**Background**

Greenhouse growers disinfect their beds between crops with steam or chemicals. A start-up wants to offer microwave treatment as a service and needs its first machines at work in growers' houses. It needs a tracked microwave soil disinfection machine: one that creeps along a bed and heats the soil beneath it, fed by a cable from a supply cabinet that stays beside the bed. Four machines a year are planned, and the first growers' experience will change the later ones.

**Goals**

- Apply 100 kW of microwave power at 915 MHz while moving at 0.2 m/min.
- Treat a strip at least 1 m wide, to a depth of 300 mm.
- Follow a bed whose surface rises and falls by 50 mm.
- Travel between beds at 4 m/min or more, with 80 mm of clearance under the applicator, and turn under its own power.
- Cost no more than EUR 180,000 to build, without the supply cabinet.

**Constraints**

- At most 4.6 m long, 1.6 m wide and 2.1 m high at work and in travel, to pass doors and heating pipes.
- At most 2.5 t, with a mean pressure under the tracks of no more than 25 kPa.
- The supply cabinet gives 19 kV at 6 A, 400 V three-phase at 32 A, and five optical fibres. There is no water connection.
- Microwave leakage below 5 mW/cm² at 50 mm from the machine. The microwaves must go off when the applicator leaves the soil, a stop is pressed or the cable parts.
- Humid air up to 35 °C, wet soil and splashing water.
- Beds and paths are level. A crane lifts the machine on and off the lorry.

# The design

**Getting 100 kW across a metre of soil**

I start with the heat. At 3.33 mm/s, a strip 1.11 m wide and 0.3 m deep passes at 1.11 litres a second, so 100 kW gives 90 MJ/m³. Moist soil takes about 2.5 MJ/m³K, so the mean rise is at most about 36 K. That is thin at full depth. The drives must therefore also run slower than the brief asks.

Two 50 kW generators, one for each half of the strip, would need two circulators, water loads and tuners. The price aim rules that out, so one magnetron feeds a splitter. A single horn for the whole strip also loses. My horns flare 143 mm outward in 412 mm of height; at that slope a horn 1.1 m wide is 1.4 m tall, which puts the guide's axis at about 1.75 m. The magnetron head stands 590 mm above that axis, at 2.34 m, and the limit is 2.1 m. Two horns side by side, each 553 mm wide at the mouth and 808 mm tall, keep the axis at 1,168 mm. Their fields are opposed, so a fin parts them on the centre line.

If the guide and head stood wholly ahead of the tracks, the machine would be 2.87 + 2.04 = 4.9 m long. So the guide runs back over the deck and the head stands above the tracks.

**Keeping the microwaves under the hood**

The hood's side plates run 80 mm deep in the soil. A fin 58 mm inside each side wall makes a choke with it. Front and rear are harder: a fixed skirt 1,240 mm wide and 80 mm deep would push 0.1 m² of soil ahead of it. I use free-turning rotors with six rows of blades. Their axes lie 125 mm above the plates' lower edge and their tips run at 95 mm radius, so at the worst angle a blade reaches down to 125 − 95 cos 30° = 43 mm. From that depth on, each rotor always has a blade in the soil. A wire brush in each shroud closes the slot above.

Four soil probes switch at 55 mm depth, safely past 43. With the leakage detectors, water flow monitors, stops and lid switches they feed a safety relay, which holds the supply on through two fibres. A dark fibre drops the 19 kV.

**Lifting the whole waveguide**

Raising only the horns would put a sliding joint into a 100 kW guide, where it could arc and leak. Instead one welded frame carries the hood and horns in front of the lift and the head behind it, so the load is nearly balanced. I estimate 7.3 kN. Two size 35 profile rails guide the frame, and a Tr36x6 screw lifts it. The 550 W worm gearmotor gives 1.88 × 30 × 0.72 = 41 N m, which at 0.3 screw efficiency makes over 12 kN. An efficiency below one half also means that the screw holds its load without the brake. The travel is 140 mm down and 110 mm up.

The lift stands on the deck's overhang, 675 mm ahead of the first axle beam. Two 50 x 150 x 4 girders join the 50 x 80 x 6 deck rails there and raise the second moment of area from 2.0 to 9.6 million mm⁴.

**Tracks and drives**

At the full 2.5 t, belts 300 mm wide over a 1.6 m wheelbase would press 25.5 kPa, so I take 400 mm. Turning is the hard case: 0.7 × 20.6 kN × 1.6 m / 4 = 5.8 kN m, or 7.2 kN of belt pull at 0.8 m track spacing. On a 191 mm pitch radius that is 1,380 N m. A 750 W servo motor on an 800:1 wheel drive gives 2.39 × 800 × 0.8 = 1,530 N m, and 4.5 m/min at 3,000 rpm. A servo also holds the 133 rpm that the working speed needs. The wheel drive brings its own taper roller bearings and bolts into a closed box on the track frame. A caged spring behind each idler yields only above 13 kN.

With the hood in the soil I hold each drive to 700 N m, because the front frame is the weak link. If the tracks' whole grip of 14.4 kN came on one side plate, I estimate 325 MPa in S355, close to yield. The hold halves that.

**Cooling and supply**

The magnetron takes 114 kW for its 100, and I allow 10 kW of reflected power into the load: 24 kW of heat. In 35 °C air a plain radiator can only give water warmer than 35 °C. A 26 kW chiller is to hold it at 18 to 25 °C, with a rise of about 6 K at 60 l/min. The filament adds 12 V × 115 A = 1.4 kW, and electromagnet and pump add more, so whether 26 kW is enough in 35 °C air has to be worked out before it is ordered. Cooler and tank stand at the rear, where they counterweigh the hood. Every hose and cable to the lifted frame hangs with slack for the 250 mm stroke.

**Making four a year**

Castings would need patterns that four machines a year can't pay for, and the design will change. Frames are therefore mostly sawn S355 tube and laser-cut plate, welded. Waveguide walls are mostly 4 mm aluminium sheet, laser-cut, bent and TIG-welded. Inside its painted steel side plates the hood is 304, because it works in hot wet soil. Welding distorts, so whatever must be true is machined afterwards: guide flanges, drive seats, idler bores, rail pads and carriage bars. Shims take up the rest. Sawing and laser cutting leave many sharp edges under the hood and on the frames, so these are filed by hand to 0.3 mm before painting and assembly, wherever a hand can reach. Magnetron, circulator, load, wheel drives, belts, linear guides and chiller units are bought.

Deck and tracks come first, then the subframe. The hood is built on the floor, the lifted frame is lowered over it, and a crane sets both over the screw. Circulator, tuner, head, splitter and elbows follow, then cooler and cabinets. The head slides 8 mm each way as guide shims are changed. The magnetron comes out upward under its own lid, and the belts are slackened at a grease valve.

**Against the brief**

- The drives can turn at working speed, but in the soil they pull only 2 × 0.7 / 0.191 = 7.3 kN: the drag of hood and tracks has to be measured against that. Power at the tube is met by rating, less what is reflected, which may be up to 10 kW. In air-dry soil leakage limits both. With 90 kW in the soil the goal is missed, and the supply has no more to give: is that enough for the buyer?
- The strip's width is met at the opening: 1,112 mm between the outer fins. Whether its edges get enough heat isn't shown, and has to be measured across the bed.
- The 300 mm depth is to be tested, but I expect a miss at 0.2 m/min. A 36 K mean rise takes soil from 20 to 56 °C, or 32 K to 52 °C with 90 kW, and steaming aims at about 70. Would the buyer accept a slower pass, at 0.2 × 32 / 50 = 0.13 m/min? That brings only the mean to 70 °C: the soil at 300 mm stays cooler, and may need a slower pass still. I expect the centre line to get about 1.5 times the mean heat.
- Following the bed is met while the tracks stand level. The lift has 60 mm left below its working point, with a switch shortly before its stop, and the probes allow 25 mm less depth, so a hollow of about 70 mm is passed. It is missed where the tracks' front end climbs 50 mm: that lifts the hood's centre by 50 × 2,735 / 1,600 = 85 mm, and the microwaves go off. The front probes rise 50 × 3,163 / 1,600 = 99 mm, so the lift needs about 30 mm more downward travel; room for it has to be worked out at the jack and over the subframe, whose screw heads the water load now clears by only 9 mm.
- Travel at 4.5 m/min and 110 mm of clearance are met. Turning takes 1,380 of the drives' rated 1,530 N m without rolling resistance; how long their peak of 3,500 N m can cover that must be worked out, and turning is to be tested on sticky soil.
- Size is met: 4.17 m long, 1.37 m wide, and 1.87 m high with the lift up and the cabinet doors shut.
- Mass is met at an estimated 2.1 t. The mean pressure is met at 16 kPa, but the weight lies forward, so I expect more than double that at the tracks' front ends.
- The 400 V load is met: 14.2 kW, about 26 A. All five fibres are used, and the closed water circuit needs no connection.
- Leakage is to be tested. I estimate at most 1.6 mW/cm² in moist soil, but up to 12 in air-dry soil at full power, which misses the limit. There the detectors make the machine cut power and speed, or the bed is watered first.
- Switching off is met by the interlock's layout, and is to be proved on the first machine.
- Humid air at 35 °C is missed in part. The cooling water must stay 2 K above the dew point and no warmer than 25 °C, so above about 50 % humidity at 35 °C the machine withholds the microwaves. The limit must rise to 40 °C, which is 37 °C for saturated air and 3 K for the control to work in, if the makers of tube, circulator and chiller allow it. Splashing is to be tested.
- Cost is not costed: parts and hours have to be totalled against EUR 180,000 before release. The single generator, the bought drives and the absence of tooling serve it.
- Lifting by crane is open: the slings go round the deck rails, where the tie loops hold them in place, and the rails' strength and the balance in the slings need a calculation.

Some weak points remain. The hood's long overhang leaves an approach angle of only 3.6°, so the machine can't climb a ramp. The tracks roll over soil that has just been treated, and may carry germs back into it: the buyer has to be asked whether that will do, or the hood must trail at work.

Still missing from the model that follows:

- The lift's longer travel, which holds up its release.
- Warmer cooling water, which the makers must allow before tube, circulator and chiller are ordered.

design.py (build123d, millimetres) builds the pieces and their assembly, and ends with product, the parts list, where each made piece names the folder of its shop programs. Part 1 of 7:

FILE: design.py
"""Tracked microwave soil disinfection machine: 915 MHz, 100 kW, on a tether.

The horns are at the front (-x), the cabinets on the left (-y). x = 0 is the horns' centre plane.
It stands on a hard floor, on its tracks and the hood's side plates; at work the lift sinks the hood into the soil.
"""

import functools
import math

from build123d import *


XP, XN, YP, YN, ZP, ZN = (1, 0, 0), (-1, 0, 0), (0, 1, 0), (0, -1, 0), (0, 0, 1), (0, 0, -1)
SIDES = (-1, 1)  # left, right
CLEAR = {3: 3.4, 4: 4.5, 5: 5.5, 6: 6.6, 8: 9, 10: 11, 12: 13.5, 16: 17.5, 20: 21}  # clearance holes
PITCH = {3: 0.5, 4: 0.7, 5: 0.8, 6: 1, 8: 1.25, 10: 1.5, 12: 1.75, 16: 2, 20: 2.5}  # ISO coarse
CLINCH = {5: (6.4, 8.7, 2), 6: (8.7, 11, 4)}  # self-clinching nuts: hole, diameter, height
EDGE_BREAK = 0.3  # on long cut edges that a hand meets; where a chamfer mill breaks them, they are drawn square

# Stock tubes: width, height, wall
DECK_TUBE, RAIL_TUBE, BEAM_TUBE, AXLE_TUBE = (50, 80, 4), (50, 80, 6), (80, 80, 4), (100, 100, 5)
FRAME_TUBE, LIGHT_TUBE, POST_TUBE, STOOL_TUBE = (40, 50, 3), (40, 30, 2.5), (80, 80, 6), (60, 60, 4)
GIRDER_TUBE, STRUT_TUBE = (50, 150, 4), (50, 50, 4)
UPRIGHT_TUBE = (40, 80, 6)  # with the posts, it bears the tracks' whole push of 14.4 kN on one side plate, at 325 MPa
SLEEVE = {8: 16, 10: 20}  # welded in wherever an M8 or M10 passes through a tube
SLEEVED = {size: d + 0.2 for size, d in SLEEVE.items()}

# Tracks; w runs outward from a track's centre plane
TRACK_Y, TRACK_W, TRACK_PITCH, TEETH, RUN_LINKS = 400, 400, 100, 12, 16
BELT_R, BELT_T, TREAD_H, LUG_H = 178, 22, 18, 22
AXLE_Z, WHEELBASE = BELT_R + BELT_T + TREAD_H, RUN_LINKS * TRACK_PITCH
IDLER_X = 1135
SPROCKET_X = IDLER_X + WHEELBASE
TRACK_IN, TRACK_T, TRACK_R, TRACK_END = 130, 8, 148, 2480  # side plates: inner face, thickness, nose radius, rear edge
TRACK_TOP_X, HATCH, HATCH_SCREW = 1380, (1870, 310), 108
ROLLER_D, ROLLER_L, ROLLER_WAIST = 110, 200, (62, 42)  # waist: diameter, half width
ROLLER_XS, ROLLER_Z = [1420 + 255 * k for k in range(5)], AXLE_Z - BELT_R + ROLLER_D / 2
JOURNAL, BEARING_D, BEARING_W, BEARING_SUNK = 25, 52, 15, 3  # 6205 in rollers and rotors
IDLER_JOURNAL, IDLER_BEARING_D, IDLER_BEARING_W = 45, 100, 25  # 6309: a pair bears 63 kN, and the belt pulls 37 kN at the drive's peak
WHEEL_BORE, AXLE_D, AXLE_TAP, STUB_TAP, SUNK_HEAD = 34, 30, 26, 24, 26.9  # depths of M12; head of ISO 10642 M12
SEAT_TIGHT = 0.02  # M7, as the outer rings turn under load
BEARING_SEAT = BEARING_D - SEAT_TIGHT
WHEEL_SHIM, NIP = 2, 0.5  # a welded frame's width is taken up by shims of 1 to 3 a side; the collars stand so far proud, so that the screws nip them
ROLLER_END = TRACK_IN - WHEEL_SHIM
COLLAR_L = ROLLER_END - ROLLER_L / 2 + BEARING_SUNK
CHEEK_T, FORK_H, FORK_PLAY, FORK_SIDE_PLAY, FORK_BACK, FORK_BACK_T = 25, 80, 1, 2, 1320, 25
CHEEK_NOSE, CHEEK_SLOT, CHEEK_SLOT_DEEP = 45, 40, 13  # the belt pushes the axle's ends into the slots' round bottoms
FORK_IN = TRACK_IN - FORK_SIDE_PLAY - CHEEK_T
IDLER_END = FORK_IN - WHEEL_SHIM
IDLER_COLLAR_L, IDLER_AXLE_D, IDLER_BORE, IDLER_HUB_D = 12, 55, 88, 130
IDLER_HUB_L, IDLER_DISC_W, IDLER_DISC_T, IDLER_SEAT = 2 * (IDLER_END - IDLER_COLLAR_L + BEARING_SUNK), 48, 15, 122
RECOIL, SPRING_L, SPRING_D, SPRING_WIRE, SEAT_T, SEAT_PILOT = 20, 240, 135, 25, 12, 15
SPRING_FREE, SPRING_COILS, SEAT_BORE = 262, 5, 20.5  # 598 N/mm, caged at 13 kN: a skid turn puts 12.6 kN on the idler
SPRING_X = FORK_BACK + FORK_BACK_T + SEAT_T
BULKHEAD_X, REAR_BULKHEAD_X, BULKHEAD_T, BULKHEAD_Z = 1700, 2230, 20, 168
RAM_D, RAM_L, RAM_BACK, BARREL_D, BARREL_HEAD = 45, 110, 53, 62, 36  # grease cylinder; it draws back so far to take the belt off
BARREL_SCREWS, GREASE_VALVE_X = [(-50, 0), (50, 0)], 1674  # the valve looks out of the side plate's window
SLIDE, SLIDE_X, SLIDE_W, SLIDE_TAP = (1000, 40, BELT_R - TRACK_R), 1430, 70, 20  # rails that carry the belt's top run
SLIDE_SCREWS = [(70 + 340 * k, 0) for k in range(3)]
DRIVE_W, DRIVE_T, DRIVE_SPIGOT, DRIVE_PCD, MOTOR_W, MOTOR_PCD = -70, 20, 150, 180, -150, 90
DRIVE_SEAT, DRIVE_SEAT_DEEP, DRIVE_PILOT = 216, 5, DRIVE_SPIGOT + 0.06  # milled on the welded frame, square to its pads
DRIVE_BACK, DRIVE_R = DRIVE_W + DRIVE_SEAT_DEEP - DRIVE_T, TRACK_R - TRACK_T
BOX_X, BOX_END, RIB_T = REAR_BULKHEAD_X + BULKHEAD_T, 2630, 12  # drive plate, inner plate, top and rib make a closed box up to the drive's flange
MOTOR_SHAFT, MOTOR_KEY, SUN_BORE, SUN_LEAD_IN = 19, 6, 19.04, 1  # the keyed shaft slides by hand into the reducer's F7 bore
MOTOR_SOCKETS = (-88, -123)  # power and encoder, from the motor's flange
SPROCKET_T, HUB_D, HUB_PCD, TRACK_RATIO = 25, 190, 215, 800
AXLE_XS, PAD, PAD_T, TAPPED_PAD_T, PAD_HOLES = (1500, 2200), (200, 180), 15, 25, (75, 62)  # cross beams and their pads
PAD_Y = TRACK_Y - TRACK_IN - TRACK_T - TAPPED_PAD_T

# Deck and subframe
DECK_X, DECK_L, DECK_W, DECK_Z = 650, 2700, 1200, 570
DECK_MID, DECK_IN = DECK_Z - DECK_TUBE[1] / 2, DECK_W / 2 - DECK_TUBE[0]
LEG_Y, BUMPER_W, EDGE_L, LOOP, LOOP_BEND = 140, 1280, 1260, (200, 80, 20), 2  # loop: length, drop, rod; its bends, in rods
LOOP_XS = (670, 3090)  # a loop at each corner takes the lashing, and holds a crane's sling in place round the rail
MOUNT_XS, MOUNT_Y, MOUNT_H = (1075, AXLE_XS[1], 2900), 475, 25
GIRDER_X, GIRDER_TOP = 785, 440  # two girders between the tracks carry the deck's overhang
SUB_X, SUB_L, SUB_CROSS_XS = 930, 2270, (MOUNT_XS[0], 1700, 2060, 2560, 3175)
SUB_Z = DECK_Z + MOUNT_H + FRAME_TUBE[0]
TETHER, TETHER_T, TETHER_PCD, CLAMP_X, JUNCTION_X = (2400, -665, 526), 10, 84, 2140, 3290

# Lift
LIFT_DOWN, LIFT_UP, WORK_DEPTH = 140, 110, 80  # at work the side plates run 80 deep, and the lift has 60 more for hollows
POST_X, POST_Y, POST_TOP = 825, 400, 1405
RAIL_PAD, RAIL_SHOULDER, RAIL_W, RAIL_L, RAIL_PITCH = (50, 16), 4, 34, 760, 80
RAIL_Y = POST_Y + POST_TUBE[0] / 2 + RAIL_PAD[1]
RAIL_HOLES = [20 + RAIL_PITCH * k for k in range(10)]
RAIL_PAD_L = RAIL_HOLES[0] + RAIL_HOLES[4]  # two pads carry each rail
BLOCK_H, BLOCK_HOLES, BLOCK_ZS = 55, (25, 36), (925, 1215)  # size 35 long block: 50 x 72, M8
CARRIAGE_X, CARRIAGE_BAR, CARRIAGE_TOP, CARRIAGE_T, PACKING = 735, (80, 25), 1280, 10, 1
JACK_X, JACK_T, JACK_PCD, JACK_LEAD, JACK_SEAT, JACK_H = 935, 15, 100, 6, 12, 40
JACK_D, SCREW_D, JACK_SEAL_W, NIPPLE_UP = 76, 36, 7, 28  # the grease goes in between seal and bearing
JACK_Z = DECK_Z + JACK_T
JACK_FLOAT, STOP_T, END_TAP, OUTPUT_L, END_FLOAT = 2, 10, 22, 114, 0.3  # the jack is shifted under its nut before it is bolted down
NUT_PCD, NUT_PLATE_T, NUT_L = 75, 20, 60
NUT_Z = JACK_Z + JACK_H + LIFT_DOWN
SCREW_TOP = NUT_Z + NUT_L + LIFT_UP
SWITCH_X, SWITCH_Y, SWITCH_ZS, SWITCH_T = 805, -330, (670, 980), 6

# Front frame and cradle
FRAME_Y, FOOT_X, FOOT_Z, SLOPE, DIAGONAL_L = 465, -496, 357, 41, 1665  # the top crossbar passes in front of the posts as the lift goes down
FRAME_IN = FRAME_Y - FRAME_TUBE[0] / 2
UPRIGHT_X, TIE_Z, MID_Z, ARM_Z, PROP_X, HANGER_Y = 550, 650, 1266, 1110, -160, 195
CRADLE_Z, CRADLE_Y, STOOL_XS = 840, 125, (1600, 1900)
STAY_T, STAY_XS, LUG_T = 6, (-110, 90), 6
ADJUST = 3  # the horns are set to the elbows by so much each way: in height at the hood's screws, sideways on its deck
BRIDGE, BRIDGE_T, BRIDGE_TOP, YOKE_STUDS, YOKE_TAP = (110, 110, 150), 5, 985, (35, 70), 18  # under the circulator: width, leg, toe

# Waveguide: WR975, with flanges of 337 x 213 for M10
WG_A, WG_B, WG_T, THICK_WALL = 247.65, 123.8, 4, 12
FLANGE, FLANGE_T, GROOVE = (337, 213), 14, (10, 4, 2)  # faced and grooved after welding; groove: offset from the opening, width, depth
GASKET_W, GASKET_H = 2.7, 2.5  # squeezed by a fifth, it fills 85 % of its groove
FLANGE_HOLES = [(50 * k, v) for v in (87.5, -87.5) for k in range(-3, 4)] + [(u, v) for u in (-150, 150) for v in (-29, 29)]
GUIDE_Z, HORN_Y, HORN_Z, ELBOW_REACH, MITRE = 1168, 311, 1000, 108, 106
KINK, MOUTH, MOUTH_T, MOUTH_FLANGE = (133, 590), 276.5, 6, (330, 610)  # kink: half width, height; mouth: half width
MOUTH_HOLES = [(74 * i, 73 * j) for i in range(-2, 3) for j in range(-4, 5) if abs(i) == 2 or abs(j) == 4]  # all round, under a quarter wave apart
FLAT_GASKET_T, FLAT_GAP, HORN_PLUG_UP = 3, 2.4, 290  # gaskets under horns and lids, free and squeezed; the plugs in the horns' sides
TAB, TAB_PITCH, LONG_TABS, SHORT_TABS, VANE_Y, VANE_LEAN = 45, 80, 9, 5, 135, 10.5
INLET_X, SHIM_T, WINDOW_T, WINDOW_LIP, ROD_X, ROD_D, ROD_L = 298, 4, 12, 6, -20, 20, 170
ROD_WALL, ROD_THREAD, ROD_WASHER = 5, 24, (37, 21, 3)
G_QUARTER, G_QUARTER_PITCH, G_QUARTER_CORE, G_QUARTER_DEEP = 13.157, 1.337, 11.8, 12  # G1/4 in the rod's ends
SHIM_TRAVEL = 8  # the head slides so far each way as shims are added or taken out
TUNER_X, TUNER_END = INLET_X + 4 * SHIM_T + WINDOW_T, 776
STUB_XS, STUB_D, STUB_L, STUB_IN, STUB_STROKE = (445, 555, 665), 30, 125, 20, 60
CHOKE, CHOKE_BORE, BUSH_L, NEMA, NEMA_PILOT, NEMA_TAP = (330, 110, 120), 42, 50, 23.57, 38.2, 12  # NEMA 23 face: 47.14 square
CONTACT_L = 8  # the finger ring at the top of each bore
CHOKE_HOLES = [(x, y) for x in (-150, -55, 55, 150) for y in (-42, 42)]
CHOKE_Z = GUIDE_Z - WG_B / 2 - THICK_WALL - CHOKE[2]
CIRCULATOR_X, LOAD_Y, PROBE_X, AIR_STUB = 1116, 512, 230, (10, 25, 2, 110)  # air stub: offset, diameter, wall, top
LOAD_L, LOAD_TAILS = 210, 180  # the water load's length, and its hose tails, from the flange
BLOWER, BLOWER_SCREWS = (346, 210, 595), (-20, 100)
AIR_PORT, AIR_PORT_AT, AIR_PORT_IN = (12, 1.5, 44), (610, 95), 8  # purge air for the generator's side of the window: diameter, wall, length

# Hood; the side plates stand on the soil, and the lift sinks them and the rotors' blades into it
HOOD_Y, HOOD_TOP, HOOD_Z, HOOD_T = 620, 283, 170, 3  # end plates' inner face; top edge; deck. The plates' lowest 80 run in the soil
HOOD_HALF = [(550, HOOD_TOP), (660, 160), (660, 40), (620, 0)]
END_T, SIDE_T, HOOD_BAR, PIN, PIN_X = 6, 4, (20, 50), (12, 35), -500  # a pin on the left bar, to steer by
HANG_SCREWS = [(200 * k - 500, HOOD_TOP - 25) for k in range(6)]
SIDE_ROWS, SIDE_PITCH = (90, 145, 200), 130
SIDE_SCREWS = ([(SIDE_PITCH * k, SIDE_ROWS[0]) for k in range(-3, 4)] + [(s * SIDE_PITCH / 2, SIDE_ROWS[1]) for s in SIDES]
    + [(SIDE_PITCH * k, SIDE_ROWS[2]) for k in (-3, -1, 1, 3)])
SIDE_DETECTORS = [(SIDE_PITCH * k, SIDE_ROWS[2]) for k in (-2, 0, 2)]
DETECTOR_D, DETECTOR_PITCH, DETECTOR_BODY = 12, 1, (19, 20)  # body: flats, length
FIN_IN, FIN_WING, FIN_RAKE, FIN_TIP = 556, 400, 28, 10  # the outer fins' inner face; the wings that run on under the slate
SOIL_PROBE_AT, SOIL_PROBE_D, SOIL_PROBE_TIP = (428, 570), 16, 30  # a probe at each end of each choke switches with 25 of soil over its tip
SOIL_PROBE_HEAD, SOIL_PROBE_BOLTS = (26, 40), [(0, -24), (0, 24)]
ROTOR_X, ROTOR_Z, ROTOR_R, BLADES = 545, 125, 95, 6  # from 43 deep on, a blade of each rotor is always in the soil
ROTOR_TUBE, ROTOR_GAP, ROTOR_SUNK = (76.1, 3), 3, 18
ROTOR_HALF, BLADE_BEVEL, BLADE_LAND = HOOD_Y - ROTOR_GAP - 5, 30, 1
SHROUD_R, SHROUD_ARC = ROTOR_R + 7, (-5, 160)
HOOD_DECK = ROTOR_X - math.sqrt((SHROUD_R + HOOD_T) ** 2 - (HOOD_Z - HOOD_T - ROTOR_Z) ** 2)
BRUSH_ARC, BRUSH_YS = (25, 95), (-420, -140, 140, 420)  # wider than the blades' pitch, so one blade always lies in it
BRUSH_FLOAT = 1  # the brush's screws stand in slots, and may lie so far off their places each way
SENSOR_Y, SOIL_SENSOR_X, LEAK_SENSOR_X, SENSOR, SENSOR_SCREWS = 490, 700, 658, (36, 28, 26), [(0, -19.5), (0, 19.5)]
SIDE_STRIP, SIDE_STRIP_AT = (300, 30, 4), (315, 177)  # on the right side plate
CHAMBER, SLATE_T, SLATE_PLAY, LEDGE = (175, 410), 40, 2, 30
BUMPER_X, BUMPER_DEEP, BUMPER_T, BUMPER_ARM, BUMPER_ARM_YS, BUMPER_SCREWS = -735, 105, 3, (50, 10), (-560, 0, 560), (30, 80)

# Magnetron head
HEAD_X, HEAD_L, HEAD_HALF, HEAD_RIGHT, HEAD_H, HEAD_T, HEAD_PLATE, HEAD_RIM = 1456, 654, 226, 566, 798, 2, 4, 6
STOOL_Z = CRADLE_Z + DECK_TUBE[1] / 2 + STOOL_TUBE[1]
HEAD_Z, HEAD_CX, AUX_Y = STOOL_Z + HEAD_PLATE, HEAD_X + HEAD_L / 2, (HEAD_HALF + HEAD_T + HEAD_RIGHT) / 2
AUX_W, SADDLE_Y, FLOOR_Y = HEAD_RIGHT - HEAD_HALF - HEAD_T, 175, 530
MAGNETRON_X, LAUNCHER_END, MAGNET_H, MAGNET_PCD, POLE_PCD, SOCKET_PCD, SOCKET_H = 1790, 1950, 170, 260, 205, 146, 20
SEAT_GAP, SEAT_GASKET = 1.5, 2  # the pole piece squeezes the tube's gasket by a quarter
SEAT_Z = GUIDE_Z + WG_B / 2 + THICK_WALL
AUX_UNITS = {"transformer": (1750, 390, 200, 220), "filter": (2010, 390, 110, 220), "blower": (1535, 390, 70, 200),
    "dome": (1750, 0, 200, 140)}  # x, y, foot
DOME_HOLE, DOME_RINGS = 8, ((0, 1), (24, 6), (48, 12))  # air holes under the dome and in the launcher's end: circle and count
MANIFOLD, MANIFOLD_ZS, PORT_YS, PORT_UP, MANIFOLD_BOLT = (40, 50, 400), (1530, 1620), (-160, -80, 0, 80, 160), 7, (120, -16)
G_HALF, G_PITCH, G_CORE, G_DEPTHS, MANIFOLD_BORE = 20.955, 1.814, 19, (14, 12), 16  # G1/2; its depth at the ends and at the front
HOSE_YS, HOSE_Z, HV_Y, HV_Z, LEAD_HOLE, GROMMET, GLAND = (-120, -40, 40, 120), 1430, -150, 1070, (1790, 1620), 40, 32
HEAD_SOCKETS = {"signal": (400, 1650, 60), "power": (285, 1600, 55), "filter": (440, 1500, 38), "spare": (510, 1040, 24)}  # y, z, screw offset
MONITOR_AT, MONITOR_SCREWS, DEW_AT, DEW_SCREWS = (394, 1403), (78, 30), (1725, 1590), [(0, -27), (0, 0), (0, 27)]  # on the front and the left wall
HEAD_DRAINS, DRAIN_D = [(2070, -180), (2090, 530)], 8
HEAD_VENT, LID_PITCH = (0, 1650), 82  # air outlet in the rear wall; the lids' screws stand a quarter wave apart at most
LID_SWITCH_XS, LID_SWITCH_Z, LID_SWITCH_SCREWS = (1720, 1660), 1690, [(0, -20), (0, 20)]

# Control cabinets: centre x, centre z, width = height, depth
CABINETS = {"large": (1720, 1045, 800, 300), "upper": (1095, 1245, 400, 210), "lower": (1095, 845, 400, 300)}
CABINET_BACK, SKIN, RIM_T, DOOR_D, DOOR_GAPS, LOCK_IN = -300, 1.5, 3, 18, (4, 12), 55
PLATE_OFF, PLATE_T, SPACER_L, HINGE_D, HINGE_FOOT, HINGE_L = (20, 30), 6, 7, 10, 6, 60
RIM_W, LIP, SEAL_W, SEAL_H = 30, (4, 10), 16, 10  # the lip on the rim squeezes the door's soft seal to 6.5, with 0.1 N a mm
CAM_BACK, CAM_T, CAM_REACH = DOOR_D + RIM_T + 0.3, 6, 40
EARTH_IN, HEAD_EARTH = (75, 45), (HEAD_X + 50, -60)  # earth studs: from a cabinet's corner; under the head
VENT, VENT_CUT, VENT_SCREW, VENTS = 148, 124, 68, ((-290, 150), (290, 150))  # fan and outlet in the large cabinet's rear side: height, depth
ENTRY_HOLES = (18, 4, 45)  # circle, count and start of the holes in a cable entry
PANEL, PANEL_AT, PANEL_SCREWS = (250, 175), (22, 237), (112, 75)
STOP_AT, BUTTON_AT, RESET_AT, LAMP_AT = (-65, 0), (15, 0), (138, -150), (25, 102)
BIGHT_H, BIGHT_IN, BIGHT_PITCH = 70, 48, 7  # slack in the leads to the doors: its height; the buttons' places from the hinge's side
BUFFER, BUFFER_AT = (20, 12), (-562, 1345)  # the upper door's stop, on the large cabinet's side
INLET, INLET_SCREW = (-560, 695), (-530, 30)  # y, z of the axis; y of the screws' centre, their offset
DRIVES_X, DRIVES_Y, DRIVE_SCREW, DIN_Y = (-210, -110, 0, 170), 190, 100, {"large": -120, "upper": -30, "lower": 20}
DRIVE_DEPTHS, DRIVE_PLUGS = (170, 170, 140, 170), (-60, -10, 45)  # plugs: motor, encoder, mains
BLOCK_XS, SUPPLY_BLOCK_X, BLOCK_INSET = (-14, 10, 34), -48, 8  # the board's terminal blocks
BOARD, BOARD_AT, BOARD_INSET = (130, 90), (20, 95), 5

# Cooler
COOLER_X, COOLER_END, COOLER_W, COOLER_TOP, COOLER_T, SKIRT_Z = 2330, 2880, 730, 1290, 2, 1218
TRAY_X, TRAY, TRAY_T = 2690, (920, 770, 55), 3
TRAY_Z, COOLER_CX, COOLER_FOOT, COOLER_BOLT_Y = SUB_Z + TRAY_T, (COOLER_X + COOLER_END) / 2, 22, 200
CORE_Y, CORE_ZS, COVER_YS = 328, (720, 1150), (-320, -210, 210, 320)
FAN_R, FAN_TOP, FAN_PCD, FAN_HUB_PCD, FAN_FLANGE_T, GUARD_T = 250, 1422, 526, 115, 6, 4
GUARD_DOME, GUARD_WIRE, GUARD_PITCH, GUARD_SPOKE, FAN_HUB = 40, 2, 10, 5, 135  # gaps of 8 keep a finger 20 off the blades (ISO 13857)
FAN_FOOT, FAN_FOOT_PCD, FAN_FOOT_T = 630, 600, 3
TANK_X, TANK_L, TANK_ZS, TANK_FOOT_Y, TANK_PORTS, FILLER_Y = 2890, 120, (700, 1235), 250, ((150, TRAY_Z + 100), (-150, TRAY_Z + 100)), 280
TANK_LUG_Y, TANK_LUG_UP = 100, 25
TANK_SENSOR, TANK_SENSOR_AT = (30, 20, 8), (2915, 735)  # on the tank's left side
SIGHT, SIGHT_ZS, SIGHT_RIM = (50, 160, 8), (810, 1050), 14  # level glasses in the tank's right side
PUMP, COMPRESSOR, EVAPORATOR = (2580, 150, 240, 160), (2560, -150, 210, 210), (2765, -150, 110, 170)  # x, y, foot
WATER_HOLES = ((0, 950), (170, 950), (-150, 760), (110, 760))  # supply, return, and the leads of compressor and pump


# ---------------------------------------------------------------- sketch and feature helpers


def polar(d, count, start=0):
    """Points on a bolt circle."""
    return [(d / 2 * math.cos(a), d / 2 * math.sin(a)) for a in (math.radians(start + 360 * k / count) for k in range(count))]


def corners(u, v, centre=(0, 0)):
    """Four points, u and v to each side of a centre."""
    return [(centre[0] + i * u, centre[1] + j * v) for i in SIDES for j in SIDES]


def tan(degrees):
    return math.tan(math.radians(degrees))


def holes(points, d):
    """Round holes in the open sketch."""
    with Locations(*points):
        Circle(d / 2, mode=Mode.SUBTRACT)


def slots(points, d, travel, rotation=0):
    """Slots in the open sketch, in which a screw moves so far each way."""
    with Locations(*points):
        SlotCenterToCenter(2 * travel, d, rotation=rotation, mode=Mode.SUBTRACT)


def window(centre, w, h, r):
    """A window with round corners in the open sketch."""
    with Locations(centre):
        RectangleRounded(w, h, r, mode=Mode.SUBTRACT)


def drill(plane, points, d, depth):
    """Holes into the open part, from a plane along its normal."""
    with BuildSketch(plane) as sketch:
        with Locations(*points):
            Circle(d / 2)
    extrude(sketch.sketch, amount=depth, mode=Mode.SUBTRACT)


def block(xs, ys, zs, mode=Mode.ADD):
    """A box between three pairs of faces, in the open part."""
    with Locations((sum(xs) / 2, sum(ys) / 2, sum(zs) / 2)):
        Box(abs(xs[1] - xs[0]), abs(ys[1] - ys[0]), abs(zs[1] - zs[0]), mode=mode)


def drum(d, start, end, plane=Plane.XY, centre=(0, 0), mode=Mode.ADD):
    """A cylinder along a plane's normal, in the open part."""
    with BuildSketch(plane.offset(start)) as sketch:
        with Locations(centre):
            Circle(d / 2)
    extrude(sketch.sketch, amount=end - start, mode=mode)


def revolved(profile):
    """A body of revolution about Z in the open part, from (diameter, z) corners."""
    with BuildSketch(Plane.XZ) as sketch:
        Polygon(*[(d / 2, z) for d, z in profile], align=None)
    revolve(sketch.sketch, Axis.Z)


def folded(path, t, plane):
    """The section of a sheet that lies left of a path, its bends one thickness in radius."""
    near = [Vector(*p) for p in path]
    left = [Vector(a.Y - b.Y, b.X - a.X).normalized() for a, b in zip(near, near[1:])]
    far = [near[0] + left[0] * t, *(p + (m + n) * (t / (1 + m.dot(n))) for p, m, n in zip(near[1:], left, left[1:])), near[-1] + left[-1] * t]
    outside = [m.cross(n).Z > 0 for m, n in zip(left, left[1:])]
    with BuildSketch(plane) as sketch:
        with BuildLine():
            FilletPolyline(*near, radius=[2 * t if o else t for o in outside])
            FilletPolyline(*far, radius=[t if o else 2 * t for o in outside])
            Line(near[0], far[0])
            Line(near[-1], far[-1])
        make_face()
    return sketch.sketch


def pan(length, width, depth, t):
    """A sheet on z = 0 with four edges folded up, in the open part."""
    for plane, span, run in ((Plane.XZ, length, width), (Plane.YZ, width, length)):
        extrude(folded([(-span / 2, depth), (-span / 2, 0), (span / 2, 0), (span / 2, depth)], t, plane), amount=run / 2 - 2 * t, both=True)


def tube(length, stock, cuts=(0, 0), down=(), across=()):
    """A sawn tube along X from 0. cuts: the ends' bevels; down, across: (x, diameter) of holes along Z and Y."""
    w, h, wall = stock
    with BuildPart() as part:
        with BuildSketch(Plane.YZ.offset(-h)):
            RectangleRounded(w, h, 2 * wall)
            RectangleRounded(w - 2 * wall, h - 2 * wall, wall, mode=Mode.SUBTRACT)
        extrude(amount=length + 2 * h)
        split(bisect_by=Plane((0, 0, 0), z_dir=(1, 0, -tan(cuts[0]))))
        split(bisect_by=Plane((length, 0, 0), z_dir=(-1, 0, tan(cuts[1]))))
        for x, d in down:
            drill(Plane.XY.offset(-h), [(x, 0)], d, 2 * h)
        for x, d in across:
            drill(Plane.XZ.offset(-w), [(x, 0)], d, 2 * w)
    return part.part


def bar(length, w, h, points=(), d=0):
    """A sawn flat bar along X from 0, lying on z = 0, with holes along Z."""
    with BuildPart() as part:
        block((0, length), (-w / 2, w / 2), (0, h))
        if points:
            drill(Plane.XY, points, d, h)
    return part.part


def pipe(d, wall, length):
    """A sawn round tube along Z from 0."""
    with BuildPart() as part:
        with BuildSketch():
            Circle(d / 2)
            Circle(d / 2 - wall, mode=Mode.SUBTRACT)
        extrude(amount=length)
    return part.part


def plate(length, width, t, *patterns, r=0):
    """A rectangular plate about the origin, lying on z = 0. patterns: (points, diameter) of its holes."""
    with BuildPart() as part:
        with BuildSketch():
            RectangleRounded(length, width, r) if r else Rectangle(length, width)
            for points, d in patterns:
                holes(points, d)
        extrude(amount=t)
    return part.part


def disc(d, t, *patterns):
    """A round plate lying on z = 0. patterns: (points, diameter) of its holes."""
    with BuildPart() as part:
        with BuildSketch():
            Circle(d / 2)
            for points, hole in patterns:
                holes(points, hole)
        extrude(amount=t)
    return part.part


def turned(profile):
    """A turned piece about Z, from (diameter, z) corners."""
    with BuildPart() as part:
        revolved(profile)
    return part.part


def mirrored(half):
    """A profile and its image beyond z = 0."""
    return half + [(d, -z) for d, z in reversed(half)]


CENTRE = [(0, 0)]


# ---------------------------------------------------------------- track units


def track_side(outer):
    """A side plate about the idler's centre; the outer one has the window for the grease valve, and a hatch to clear soil out.

    The inner one runs on behind the drive plate.
    """
    length, box = TRACK_END - IDLER_X, BOX_END - IDLER_X
    with BuildPart() as part:
        with BuildSketch():
            Circle(TRACK_R)
            Rectangle(length, 2 * TRACK_R, align=(Align.MIN, Align.CENTER))
            holes([(x - IDLER_X, ROLLER_Z - AXLE_Z) for x in ROLLER_XS], CLEAR[12])
            if outer:
                x, z = HATCH[0] - IDLER_X, HATCH[1] - AXLE_Z
                window((BULKHEAD_X - IDLER_X - 45, 10), 70, 90, 8)
                window((x, z), 190, 56, 8)
                holes([(x + s * HATCH_SCREW, z) for s in SIDES], 6)
            else:
                Polygon((length, -TRACK_R), (box, BULKHEAD_Z - AXLE_Z - RIB_T), (box, TRACK_R), (length, TRACK_R), align=None)
        extrude(amount=TRACK_T)
    return part.part


def make_track_outer_plate():
    return track_side(True)


def make_track_inner_plate():
    return track_side(False)


def make_track_top():
    """About the middle of its front edge; a tongue on its inner side covers the drive's box"""
    length, box, edge = TRACK_END - TRACK_TOP_X, BOX_END - TRACK_TOP_X, DRIVE_BACK + DRIVE_T + TRACK_T
    with BuildPart() as part:
        with BuildSketch():
            Polygon((0, -TRACK_IN), (box, -TRACK_IN), (box, edge), (length, edge + (box - length) / 2), (length, TRACK_IN), (0, TRACK_IN), align=None)
            holes([(SLIDE_X + x - TRACK_TOP_X, s * SLIDE_W) for x, _ in SLIDE_SCREWS for s in SIDES], CLEAR[8])
        extrude(amount=TRACK_T / 2, both=True)
    return part.part


def make_slide_rail():
    """Ramped at both ends, and tapped M8 from below"""
    length, width, high = SLIDE
    with BuildPart() as part:
        with BuildSketch(Plane.XZ):
            Polygon((0, 0), (length, 0), (length - high, high), (high, high), align=None)
        extrude(amount=width / 2, both=True)
        drill(Plane.XY, SLIDE_SCREWS, 8, SLIDE_TAP)
        drill(Plane.XY, SLIDE_SCREWS, 8 - PITCH[8], SLIDE_TAP + 3)
    return part.part


def make_track_hatch():
    return plate(240, 80, 3, ([(s * HATCH_SCREW, 0) for s in SIDES], CLEAR[6]), r=4)


def make_bulkhead():
    """About the grease cylinder"""
    with BuildPart() as part:
        with BuildSketch():
            with Locations((0, BULKHEAD_Z - AXLE_Z)):
                Rectangle(2 * TRACK_IN, AXLE_Z + TRACK_R - TRACK_T - BULKHEAD_Z, align=(Align.CENTER, Align.MIN))
            holes(CENTRE, BARREL_D + 1)
            holes(BARREL_SCREWS, CLEAR[10])
        extrude(amount=BULKHEAD_T)
    return part.part


def make_drive_plate():
    """The left one, about the sprocket's axis, its back on z = 0; a sunk seat and a pilot take the wheel drive"""
    front, knee, low = BOX_X - SPROCKET_X, TRACK_END - SPROCKET_X, BULKHEAD_Z - AXLE_Z - RIB_T
    with BuildPart() as part:
        with BuildSketch():
            with BuildLine():
                nose = CenterArc((0, 0), DRIVE_R, 90, -200)
                Polyline(nose @ 1, (knee, low), (front, low), (front, DRIVE_R), nose @ 0)
            make_face()
            holes(CENTRE, DRIVE_PILOT)
            holes(polar(DRIVE_PCD, 8, 22.5), CLEAR[12])
            holes(polar(DRIVE_R + DRIVE_SEAT / 2, 3, 60) + [((front + knee) / 2, 0)], CLEAR[6])  # for the welding jig and the mill
        extrude(amount=DRIVE_T)
        drill(Plane.XY.offset(DRIVE_T), CENTRE, DRIVE_SEAT, -DRIVE_SEAT_DEEP)
    return part.part


def make_right_drive_plate():
    with BuildPart() as part:
        add(make_drive_plate())
        mirror(about=Plane.XZ, mode=Mode.REPLACE)
    return part.part


def make_drive_rib():
    return bar(BOX_END - BOX_X, TRACK_IN + DRIVE_BACK, RIB_T)  # the floor of the drive's box


def make_fork_guide():
    return bar(330, 20, 12)


def make_track_pad():
    return plate(*PAD, TAPPED_PAD_T, (corners(*PAD_HOLES), 16), r=10)  # tapped M16


def make_sprocket():
    with BuildPart() as part:
        with BuildSketch():
            Circle(BELT_R)
            with PolarLocations(BELT_R, TEETH):
                Polygon((-6, -24), (BELT_T - 2, -13), (BELT_T - 2, 13), (-6, 24), align=None)
            holes(CENTRE, HUB_D + 0.4)
            holes(polar(HUB_PCD, 8), CLEAR[12])
        extrude(amount=SPROCKET_T)
    return part.part


def wheel_bore(half):
    """One end of a wheel's bore, from the face inward: lead-in, 6205 seat, shoulder."""
    seat = half - BEARING_SUNK - BEARING_W
    return [(BEARING_D + 2, half), (BEARING_SEAT, half - 1), (BEARING_SEAT, seat), (44, seat), (44, seat - 2), (WHEEL_BORE, seat - 2)]


def make_roller():
    """Two treads, with a waist for the belt's guide lugs"""
    half = ROLLER_L / 2
    return turned(mirrored([ROLLER_WAIST, (ROLLER_D, ROLLER_WAIST[1]), (ROLLER_D, half - 2), (ROLLER_D - 4, half), *wheel_bore(half)]))


def idler_hub(bore):
    half = IDLER_HUB_L / 2
    seat = half - BEARING_SUNK - IDLER_BEARING_W
    return turned(mirrored([(IDLER_HUB_D, IDLER_DISC_W), (IDLER_SEAT, IDLER_DISC_W), (IDLER_SEAT, half - 1), (IDLER_SEAT - 2, half),
        (IDLER_BEARING_D + 2, half), (bore, half - (IDLER_BEARING_D + 2 - bore) / 2), (bore, seat), (IDLER_BORE, seat)]))


def make_idler_hub():
    """Seats a 6309 at each end; the seats are bored once the discs are welded on"""
    return idler_hub(IDLER_BEARING_D - SEAT_TIGHT)


def make_idler_disc():
    return disc(2 * BELT_R, IDLER_DISC_T, (CENTRE, IDLER_SEAT + 0.3), (polar(236, 6), 70))


def axle_end(d, half):
    """The lead-in and the M12 thread at the end of a fixed axle."""
    deep = half - AXLE_TAP
    return [(d, half - 1), (d - 2, half), (12, half), (12, deep), (10.2, deep), (10.2, deep - 6), (0, deep - 9)]


def make_roller_axle():
    """With shoulders for the inner rings"""
    shoulder = ROLLER_END - COLLAR_L - BEARING_W
    return turned(mirrored([(AXLE_D, shoulder), (JOURNAL, shoulder), *axle_end(JOURNAL, ROLLER_END - NIP)]))


def make_idler_axle():
    """Its ends lie in the cheeks' slots, clear of their floors; the screws keep it there and nip the inner rings"""
    shoulder, step, end = IDLER_END - IDLER_COLLAR_L - IDLER_BEARING_W, IDLER_END - NIP, CHEEK_SLOT - 0.1
    return turned(mirrored([(IDLER_AXLE_D, shoulder), (IDLER_JOURNAL, shoulder), (IDLER_JOURNAL, step - 1), (IDLER_JOURNAL - 2, step), (end, step),
        *axle_end(end, IDLER_END - NIP + CHEEK_SLOT_DEEP)]))


def collar(journal, bearing, land, body, length):
    """Clamps an inner ring by its land, and keeps soil off its seal."""
    bore = journal + 0.1
    return turned([(bore, 0), (land, 0), (land, 1), (bearing - 1, 1), (bearing - 1, 4), (body, 4), (body, length - 1), (body - 2, length), (bore, length)])


def make_shield_collar():
    return collar(JOURNAL, BEARING_D, 32, 36, COLLAR_L)


def make_idler_collar():
    return collar(IDLER_JOURNAL, IDLER_BEARING_D, 58, 64, IDLER_COLLAR_L)


def wheel_shim(width, slot, tail):
    """A fork that is pushed in beside a collar by its tail, at -x; picked for thickness."""
    with BuildPart() as part:
        with BuildSketch():
            with Locations(((width / 2 - tail) / 2, 0)):
                RectangleRounded(width / 2 + tail, width, 4)
            with Locations((width / 2, 0)):
                SlotCenterToCenter(width, slot, mode=Mode.SUBTRACT)
        extrude(amount=WHEEL_SHIM)
    return part.part


def make_roller_shim():
    return wheel_shim(36, CLEAR[12], ROLLER_Z - AXLE_Z + TRACK_R)


def make_idler_shim():
    return wheel_shim(64, CHEEK_SLOT + 0.5, CHEEK_NOSE)


def cheek_slot():
    """Open to the front, and round about the axle."""
    with BuildSketch() as sketch:
        with Locations((-CHEEK_NOSE / 2 - 8, 0)):
            SlotCenterToCenter(CHEEK_NOSE + 16, CHEEK_SLOT)
    return sketch.sketch


def make_fork_cheek():
    """About the idler's axle, its slotted face on z = 0, countersunk for ISO 10642 M12"""
    with BuildPart() as part:
        block((-CHEEK_NOSE, FORK_BACK - IDLER_X), (-FORK_H / 2, FORK_H / 2), (0, CHEEK_T))
        extrude(cheek_slot(), amount=CHEEK_SLOT_DEEP, mode=Mode.SUBTRACT)
        with Locations((0, 0, CHEEK_T)):
            CounterSinkHole(CLEAR[12] / 2, SUNK_HEAD / 2, counter_sink_angle=90)
    return part.part


def make_fork_back():
    return plate(2 * (FORK_IN + CHEEK_T), FORK_H, FORK_BACK_T, (CENTRE, CLEAR[20]))


def make_recoil_spring():
    return pipe(SPRING_D, SPRING_WIRE, SPRING_L)


def make_spring_seat():
    pilot, top = SPRING_D - 2 * SPRING_WIRE - 2, SEAT_T + SEAT_PILOT
    return turned([(SEAT_BORE, 0), (SPRING_D - 1, 0), (SPRING_D, 0.5), (SPRING_D, SEAT_T), (pilot, SEAT_T), (pilot, top - 2), (pilot - 4, top),
        (SEAT_BORE, top)])


# ---------------------------------------------------------------- deck and subframe


def make_deck_rail():
    with BuildPart() as part:
        add(tube(DECK_L, RAIL_TUBE))
        drill(Plane.XY, [(x - DECK_X + s * 35, 0) for x in (CLAMP_X, JUNCTION_X) for s in SIDES], 5, DECK_TUBE[1])
    return part.part


def mount_holes():
    return [(DECK_IN + s * MOUNT_Y, SLEEVED[10]) for s in SIDES]


def make_deck_end():
    return tube(2 * DECK_IN, DECK_TUBE)


def make_deck_cross():
    return tube(2 * DECK_IN, DECK_TUBE, down=mount_holes())


def make_deck_beam():
    return tube(2 * DECK_IN, BEAM_TUBE, down=mount_holes())


def make_deck_leg():
    return tube(DECK_Z - BEAM_TUBE[1] - AXLE_Z - AXLE_TUBE[1] / 2, BEAM_TUBE)


def make_deck_girder():
    return tube(AXLE_XS[1] + BEAM_TUBE[0] / 2 - GIRDER_X, GIRDER_TUBE)


def make_girder_strut():
    return tube(DECK_Z - BEAM_TUBE[1] - GIRDER_TOP, STRUT_TUBE)


def make_axle_beam():
    return tube(2 * (PAD_Y - PAD_T), AXLE_TUBE)


def make_axle_flange():
    return plate(*PAD, PAD_T, (corners(*PAD_HOLES), CLEAR[16]), (CENTRE, 40), r=10)


def make_rear_bumper():
    return tube(BUMPER_W, FRAME_TUBE)


def make_tie_loop():
    """Hangs from z = 0."""
    length, drop, rod = LOOP
    with BuildPart() as part:
        with BuildLine(Plane.XZ):
            FilletPolyline((0, 0), (0, -drop), (length, -drop), (length, 0), radius=LOOP_BEND * rod)
        with BuildSketch():
            Circle(rod / 2)
        sweep()
    return part.part


def make_tether_bracket():
    return plate(130, 2 * (-TETHER[1] - DECK_W / 2), TETHER_T, (CENTRE, 60.5), (polar(TETHER_PCD, 4, 45), CLEAR[6]), r=3)


def make_sub_rail():
    """Lies flat: its holes run across the tube's narrow way."""
    return tube(SUB_L, FRAME_TUBE, across=[(x - SUB_X, SLEEVED[10]) for x in MOUNT_XS])


SUB_IN = MOUNT_Y - FRAME_TUBE[1] / 2


def make_sub_cross():
    return tube(2 * SUB_IN, FRAME_TUBE)


def make_cooler_bearer():
    return tube(2 * SUB_IN, FRAME_TUBE, across=[(SUB_IN + s * COOLER_BOLT_Y, SLEEVED[8]) for s in SIDES])


def plate_bolts(size):
    """Where a cabinet and its mounting plate are bolted to the stand, about the cabinet's centre."""
    return corners(size / 2 - 80, size / 2 - 95, PLATE_OFF)


def stand_bolts(*kinds):
    return [(CABINETS[k][0] + u, CABINETS[k][1] + v) for k in kinds for u, v in plate_bolts(CABINETS[k][2])]


STAND_XS = sorted({x for x, _ in stand_bolts("lower", "large")})
STAND_Z, STAND_TOP = SUB_Z + FRAME_TUBE[1], CABINETS["large"][1] + CABINETS["large"][2] / 2


def make_stand_rail():
    return tube(STAND_XS[-1] - STAND_XS[0] + FRAME_TUBE[1], FRAME_TUBE)


def stand_post(*kinds):
    return tube(STAND_TOP - FRAME_TUBE[1] - STAND_Z, FRAME_TUBE, across=[(z - STAND_Z, SLEEVED[8]) for z in sorted({z for _, z in stand_bolts(*kinds)})])


def make_stand_front_post():
    return stand_post("lower", "upper")


def make_stand_rear_post():
    return stand_post("large")


def sleeve(size, length):
    return pipe(SLEEVE[size], (SLEEVE[size] - CLEAR[size]) / 2, length)


def make_deck_sleeve():
    return sleeve(10, DECK_TUBE[1])


def make_sub_sleeve():
    return sleeve(10, FRAME_TUBE[0])


def make_stool_sleeve():
    return sleeve(10, STOOL_TUBE[1])


def make_stand_sleeve():
    return sleeve(8, FRAME_TUBE[0])


def make_blower_sleeve():
    return sleeve(8, FRAME_TUBE[1])


def make_rest_sleeve():
    return sleeve(8, LIGHT_TUBE[1])


# ---------------------------------------------------------------- lift


def make_guide_post():
    return tube(POST_TOP - DECK_Z, POST_TUBE)


def make_post_gusset():
    with BuildPart() as part:
        with BuildSketch():
            Polygon((12, 0), (110, 0), (110, 12), (12, 85), (0, 85), (0, 12), align=None)
        extrude(amount=8)
    return part.part


def make_rail_pad():
    """The rail's seat and shoulder are milled, and its M8 holes tapped, on the welded deck."""
    width, seat = RAIL_PAD
    with BuildPart() as part:
        add(bar(RAIL_PAD_L, width, seat, [(x, 0) for x in RAIL_HOLES if x < RAIL_PAD_L], 8))
        block((0, RAIL_PAD_L), (RAIL_W / 2, width / 2), (seat, seat + RAIL_SHOULDER))
    return part.part


def make_switch_bracket():
    """Tapped M12 x 1 for the two lift switches"""
    half = (SWITCH_ZS[1] - SWITCH_ZS[0]) / 2
    return plate(2 * (SWITCH_Y + POST_Y - POST_TUBE[0] / 2), 2 * half + 40, SWITCH_T, ([(0, -half), (0, half)], 12))


JACK_PLATE = (POST_X - 20, MOUNT_XS[0] + 12)


def make_jack_plate():
    """About the lead screw"""
    with BuildPart() as part:
        with BuildSketch():
            with Locations((sum(JACK_PLATE) / 2 - JACK_X, 0)):
                RectangleRounded(JACK_PLATE[1] - JACK_PLATE[0], 180, 10)
            holes(CENTRE, 44)
            holes(polar(JACK_PCD, 4, 45), CLEAR[8] + 2 * JACK_FLOAT)
        extrude(amount=JACK_T)
    return part.part


def make_jack_housing():
    """Seats a 30205 cup under a shaft seal, and is tapped M6 for a grease nipple; the gearmotor's flange shuts it below"""
    with BuildPart() as part:
        revolved([(44, 0), (120, 0), (120, 12), (JACK_D, 12), (JACK_D, JACK_H - 1), (JACK_D - 2, JACK_H), (BEARING_D + 2, JACK_H),
            (BEARING_SEAT, JACK_H - 1), (BEARING_SEAT, JACK_SEAT), (44, JACK_SEAT)])
        drill(Plane.XY, polar(JACK_PCD, 4, 45), CLEAR[8], 12)
        drill(Plane.YZ, [(0, NIPPLE_UP)], 6, -JACK_D / 2)
    return part.part


def make_screw_stop():
    """One stops the nut at the screw's top; one keeps the screw in the gearmotor's hollow shaft"""
    return disc(54, STOP_T, (CENTRE, CLEAR[12]))


def make_nut_plate():
    return plate(140, 2 * CRADLE_Y + 30, NUT_PLATE_T, (CENTRE, 55.4), (polar(NUT_PCD, 6), CLEAR[8]), r=10)


def make_carriage_plate():
    half = (POST_X - CARRIAGE_X) / 2
    return plate(2 * half + 90, 100, CARRIAGE_T, (corners(*BLOCK_HOLES, (-half, 0)) + corners(*BLOCK_HOLES, (half, 0)), CLEAR[8]), r=6)


def make_carriage_shim():
    """Picked for thickness, so that the welded frame doesn't strain the guide blocks"""
    return plate(70, 92, PACKING, (corners(*BLOCK_HOLES), CLEAR[8]), r=3)


CARRIAGE_Z = CRADLE_Z - BEAM_TUBE[1] / 2


def make_carriage_bar():
    """Faced and tapped M8 on the welded frame."""
    return bar(CARRIAGE_TOP - CARRIAGE_Z, *CARRIAGE_BAR, [p for z in BLOCK_ZS for p in corners(*BLOCK_HOLES[::-1], (z - CARRIAGE_Z, 0))], 8)


# ---------------------------------------------------------------- front frame and cradle

FRAME_H, UPRIGHT_H = FRAME_TUBE[1], UPRIGHT_TUBE[1]
DIAGONAL_HALF = FRAME_H / 2 / math.cos(math.radians(SLOPE))  # half the diagonal's depth, measured upright

REST_Z = HORN_Z - FLANGE_T - STAY_T - ADJUST - LIGHT_TUBE[1] / 2
REST_X = PROP_X - LIGHT_TUBE[1] / 2


def diagonal_z(x, face):
    """Height of the diagonal's upper (1) or lower (-1) face."""
    return FOOT_Z + (x - FOOT_X) * tan(SLOPE) + face * DIAGONAL_HALF


def diagonal_x(z, face):
    return FOOT_X + (z - FOOT_Z - face * DIAGONAL_HALF) / tan(SLOPE)


def make_diagonal():
    return tube(DIAGONAL_L, FRAME_TUBE, ((SLOPE - 90) / 2, 0))


def make_frame_foot():
    return tube(FOOT_Z - HOOD_TOP, FRAME_TUBE, (0, (90 - SLOPE) / 2))


def make_upright():
    return tube(diagonal_z(UPRIGHT_X, -1) - HOOD_TOP, UPRIGHT_TUBE, (0, SLOPE))


def make_frame_tie():
    return tube(UPRIGHT_X - UPRIGHT_H / 2 - diagonal_x(TIE_Z, -1), FRAME_TUBE, (90 - SLOPE, 0))


def make_horn_prop():
    return tube(REST_Z - LIGHT_TUBE[1] / 2 - diagonal_z(PROP_X, 1), LIGHT_TUBE, (SLOPE, 0))


def make_horn_rest():
    return tube(diagonal_x(REST_Z, 1) - REST_X, LIGHT_TUBE, (0, 90 - SLOPE), down=[(x - REST_X, SLEEVED[8]) for x in STAY_XS])


STAY_IN = HORN_Y + FLANGE[1] / 2 - 8


def make_horn_stay():
    """Reaches from the rest under the edge of a horn's flange."""
    width = FRAME_Y + LIGHT_TUBE[0] / 2 - STAY_IN
    return plate(FLANGE[0], width, STAY_T, ([(x, FRAME_Y - STAY_IN - width / 2) for x in STAY_XS], CLEAR[8]), r=4)


def make_stay_packer():
    """Picked for thickness, once the horn is set to its elbow"""
    half = (STAY_XS[1] - STAY_XS[0]) / 2
    return plate(2 * half + 40, LIGHT_TUBE[0], ADJUST, ([(-half, 0), (half, 0)], CLEAR[8]), r=4)


def make_crossbar():
    return tube(2 * FRAME_IN, FRAME_TUBE)


def make_blower_bar():
    return tube(2 * FRAME_IN, FRAME_TUBE, down=[(FRAME_IN + y, SLEEVED[8]) for y in BLOWER_SCREWS])


LUG_X = INLET_X - FLANGE_T - LUG_T


def make_guide_hanger():
    return tube(UPRIGHT_X - FRAME_H / 2 - LUG_X - LUG_T, LIGHT_TUBE)


def make_guide_lug():
    """About the corner bolt of the splitter's inlet flange, from which it is drilled once the guide is lined up."""
    with BuildPart() as part:
        with BuildSketch():
            with Locations((28, MID_Z - GUIDE_Z - FLANGE_HOLES[0][1] - 2)):
                RectangleRounded(86, 48, 4)
            holes(CENTRE, CLEAR[10])
        extrude(amount=LUG_T)
    return part.part


HOOD_IN, HOOD_BAR_X = HOOD_Y - HOOD_BAR[0], -HOOD_HALF[0][0]


def make_hood_cross():
    return tube(2 * HOOD_IN, FRAME_TUBE)


def make_hood_beam():
    return tube(2 * HOOD_IN, UPRIGHT_TUBE)


ARM_X = UPRIGHT_X + UPRIGHT_H / 2


def make_hood_bar():
    return bar(ARM_X - HOOD_BAR_X, HOOD_BAR[1], HOOD_BAR[0], [(x - HOOD_BAR_X, 0) for x, _ in HANG_SCREWS], 8)  # tapped M8


def make_steering_pin():
    return disc(*PIN)


def make_upper_arm():
    return tube(CARRIAGE_X + CARRIAGE_BAR[0] / 2 - ARM_X, FRAME_TUBE)


def make_lower_arm():
    return tube(CARRIAGE_X - BEAM_TUBE[0] / 2 - ARM_X, UPRIGHT_TUBE)


BAR_Y = FRAME_Y + FRAME_TUBE[0] / 2
CRADLE_X = CARRIAGE_X + BEAM_TUBE[0] / 2


def make_cradle_beam():
    return tube(2 * BAR_Y, BEAM_TUBE)


def make_cradle_rail():
    return tube(STOOL_XS[1] + STOOL_TUBE[0] - CRADLE_X, DECK_TUBE)


def make_head_stool():
    return tube(HEAD_HALF + HEAD_RIGHT, STOOL_TUBE, down=[(HEAD_HALF + y, SLEEVED[10]) for y in (-SADDLE_Y, SADDLE_Y, FLOOR_Y)])


def make_circulator_bridge():
    """Stands on the cradle's rails; the circulator is levelled on it by four studs"""
    (width, leg, toe), top = BRIDGE, BRIDGE_TOP - BRIDGE_T - CRADLE_Z - DECK_TUBE[1] / 2
    with BuildPart() as part:
        extrude(folded([(-toe, 0), (-leg, 0), (-leg, top), (leg, top), (leg, 0), (toe, 0)], BRIDGE_T, Plane.YZ), amount=width / 2, both=True)
        with BuildSketch(Plane.XY.offset(top)) as sketch:
            with Locations(*corners(*YOKE_STUDS)):
                SlotCenterToCenter(2 * SHIM_TRAVEL, CLEAR[12])
        extrude(sketch.sketch, amount=BRIDGE_T, mode=Mode.SUBTRACT)
    return part.part


ARM_END, ARM_L = -BUMPER_X - 10, FOOT_X + FRAME_H / 2 - BUMPER_X - 10


def make_sensor_arm():
    """From its free end, tapped M5 for a soil sensor and a leakage detector"""
    return bar(ARM_L, *BUMPER_ARM, [(ARM_END - x, v) for x in (SOIL_SENSOR_X, LEAK_SENSOR_X) for _, v in SENSOR_SCREWS], 5)


def make_bumper_arm():
    return bar(ARM_L, *BUMPER_ARM, [(x - 10, 0) for x in BUMPER_SCREWS], 8)  # tapped M8


def make_front_bumper():
    """About its front edge's underside."""
    with BuildPart() as part:
        extrude(folded([(BUMPER_T, -27), (BUMPER_T, 0), (BUMPER_DEEP, 0)], BUMPER_T, Plane.XZ), amount=EDGE_L / 2, both=True)
        drill(Plane.XY, [(x, y) for x in BUMPER_SCREWS for y in BUMPER_ARM_YS], CLEAR[8], BUMPER_T)
    return part.part


# ---------------------------------------------------------------- hood and rotors

SLATE_Z = HOOD_Z - HOOD_T - SLATE_PLAY - SLATE_T
SLATE_W = CHAMBER[1] - CHAMBER[0] - 4 * HOOD_T


def hood_outline():
    Polygon(*reversed(HOOD_HALF), *[(-x, z) for x, z in HOOD_HALF], align=None)
    slots(HANG_SCREWS, CLEAR[8], ADJUST, 90)


def make_side_plate():
    with BuildPart() as part:
        with BuildSketch():
            hood_outline()
            holes(SIDE_SCREWS, CLEAR[6])
            holes(SIDE_DETECTORS, CLEAR[12])
            with Locations(*[(s * ROTOR_X, ROTOR_Z) for s in SIDES]):
                SlotOverall(50, CLEAR[12], rotation=90, mode=Mode.SUBTRACT)
        extrude(amount=SIDE_T)
    return part.part


def make_side_strip():
    return bar(*SIDE_STRIP)


def make_hood_end():
    """Its windows let the slate in"""
    with BuildPart() as part:
        with BuildSketch():
            hood_outline()
            holes(SIDE_SCREWS, 6)
            holes(SIDE_DETECTORS, DETECTOR_D)
            holes([(s * ROTOR_X, ROTOR_Z) for s in SIDES], CLEAR[12])
            with Locations(*[(s * sum(CHAMBER) / 2, SLATE_Z + SLATE_T / 2) for s in SIDES]):
                Rectangle(SLATE_W + SLATE_PLAY, SLATE_T + SLATE_PLAY, mode=Mode.SUBTRACT)
        extrude(amount=END_T)
    return part.part


def make_hood_deck():
    """Its openings end at the outer fins."""
    inner = HORN_Y - MOUTH + WG_T
    with BuildPart() as part:
        with BuildSketch():
            Rectangle(2 * HOOD_DECK, 2 * HOOD_Y)
            for s in SIDES:
                window((0, s * (inner + FIN_IN) / 2), WG_A, FIN_IN - inner, 2)
                slots([(u, v + s * HORN_Y) for u, v in MOUTH_HOLES], CLEAR[8], ADJUST, 90)
            for probe in corners(*SOIL_PROBE_AT):
                holes([probe], SOIL_PROBE_D + 0.5)
                holes([(probe[0] + u, probe[1] + v) for u, v in SOIL_PROBE_BOLTS], CLEAR[5])
        extrude(amount=HOOD_T)
    return part.part


def make_hood_fin():
    """Runs in the soil beside a horn's mouth, and is raked to ride over litter

    Each outer fin makes a choke with its side plate. The middle one parts the two horns, whose fields are opposed and would cancel there.
    """
    ledge = SLATE_Z - HOOD_T
    half = [(FIN_WING - (ledge - FIN_TIP) / tan(FIN_RAKE), 0), (FIN_WING, ledge - FIN_TIP), (FIN_WING, ledge), (CHAMBER[0], ledge),
        (CHAMBER[0], HOOD_Z - HOOD_T)]
    with BuildPart() as part:
        with BuildSketch():
            Polygon(*half, *[(-x, z) for x, z in reversed(half)], align=None)
        extrude(amount=END_T)
    return part.part
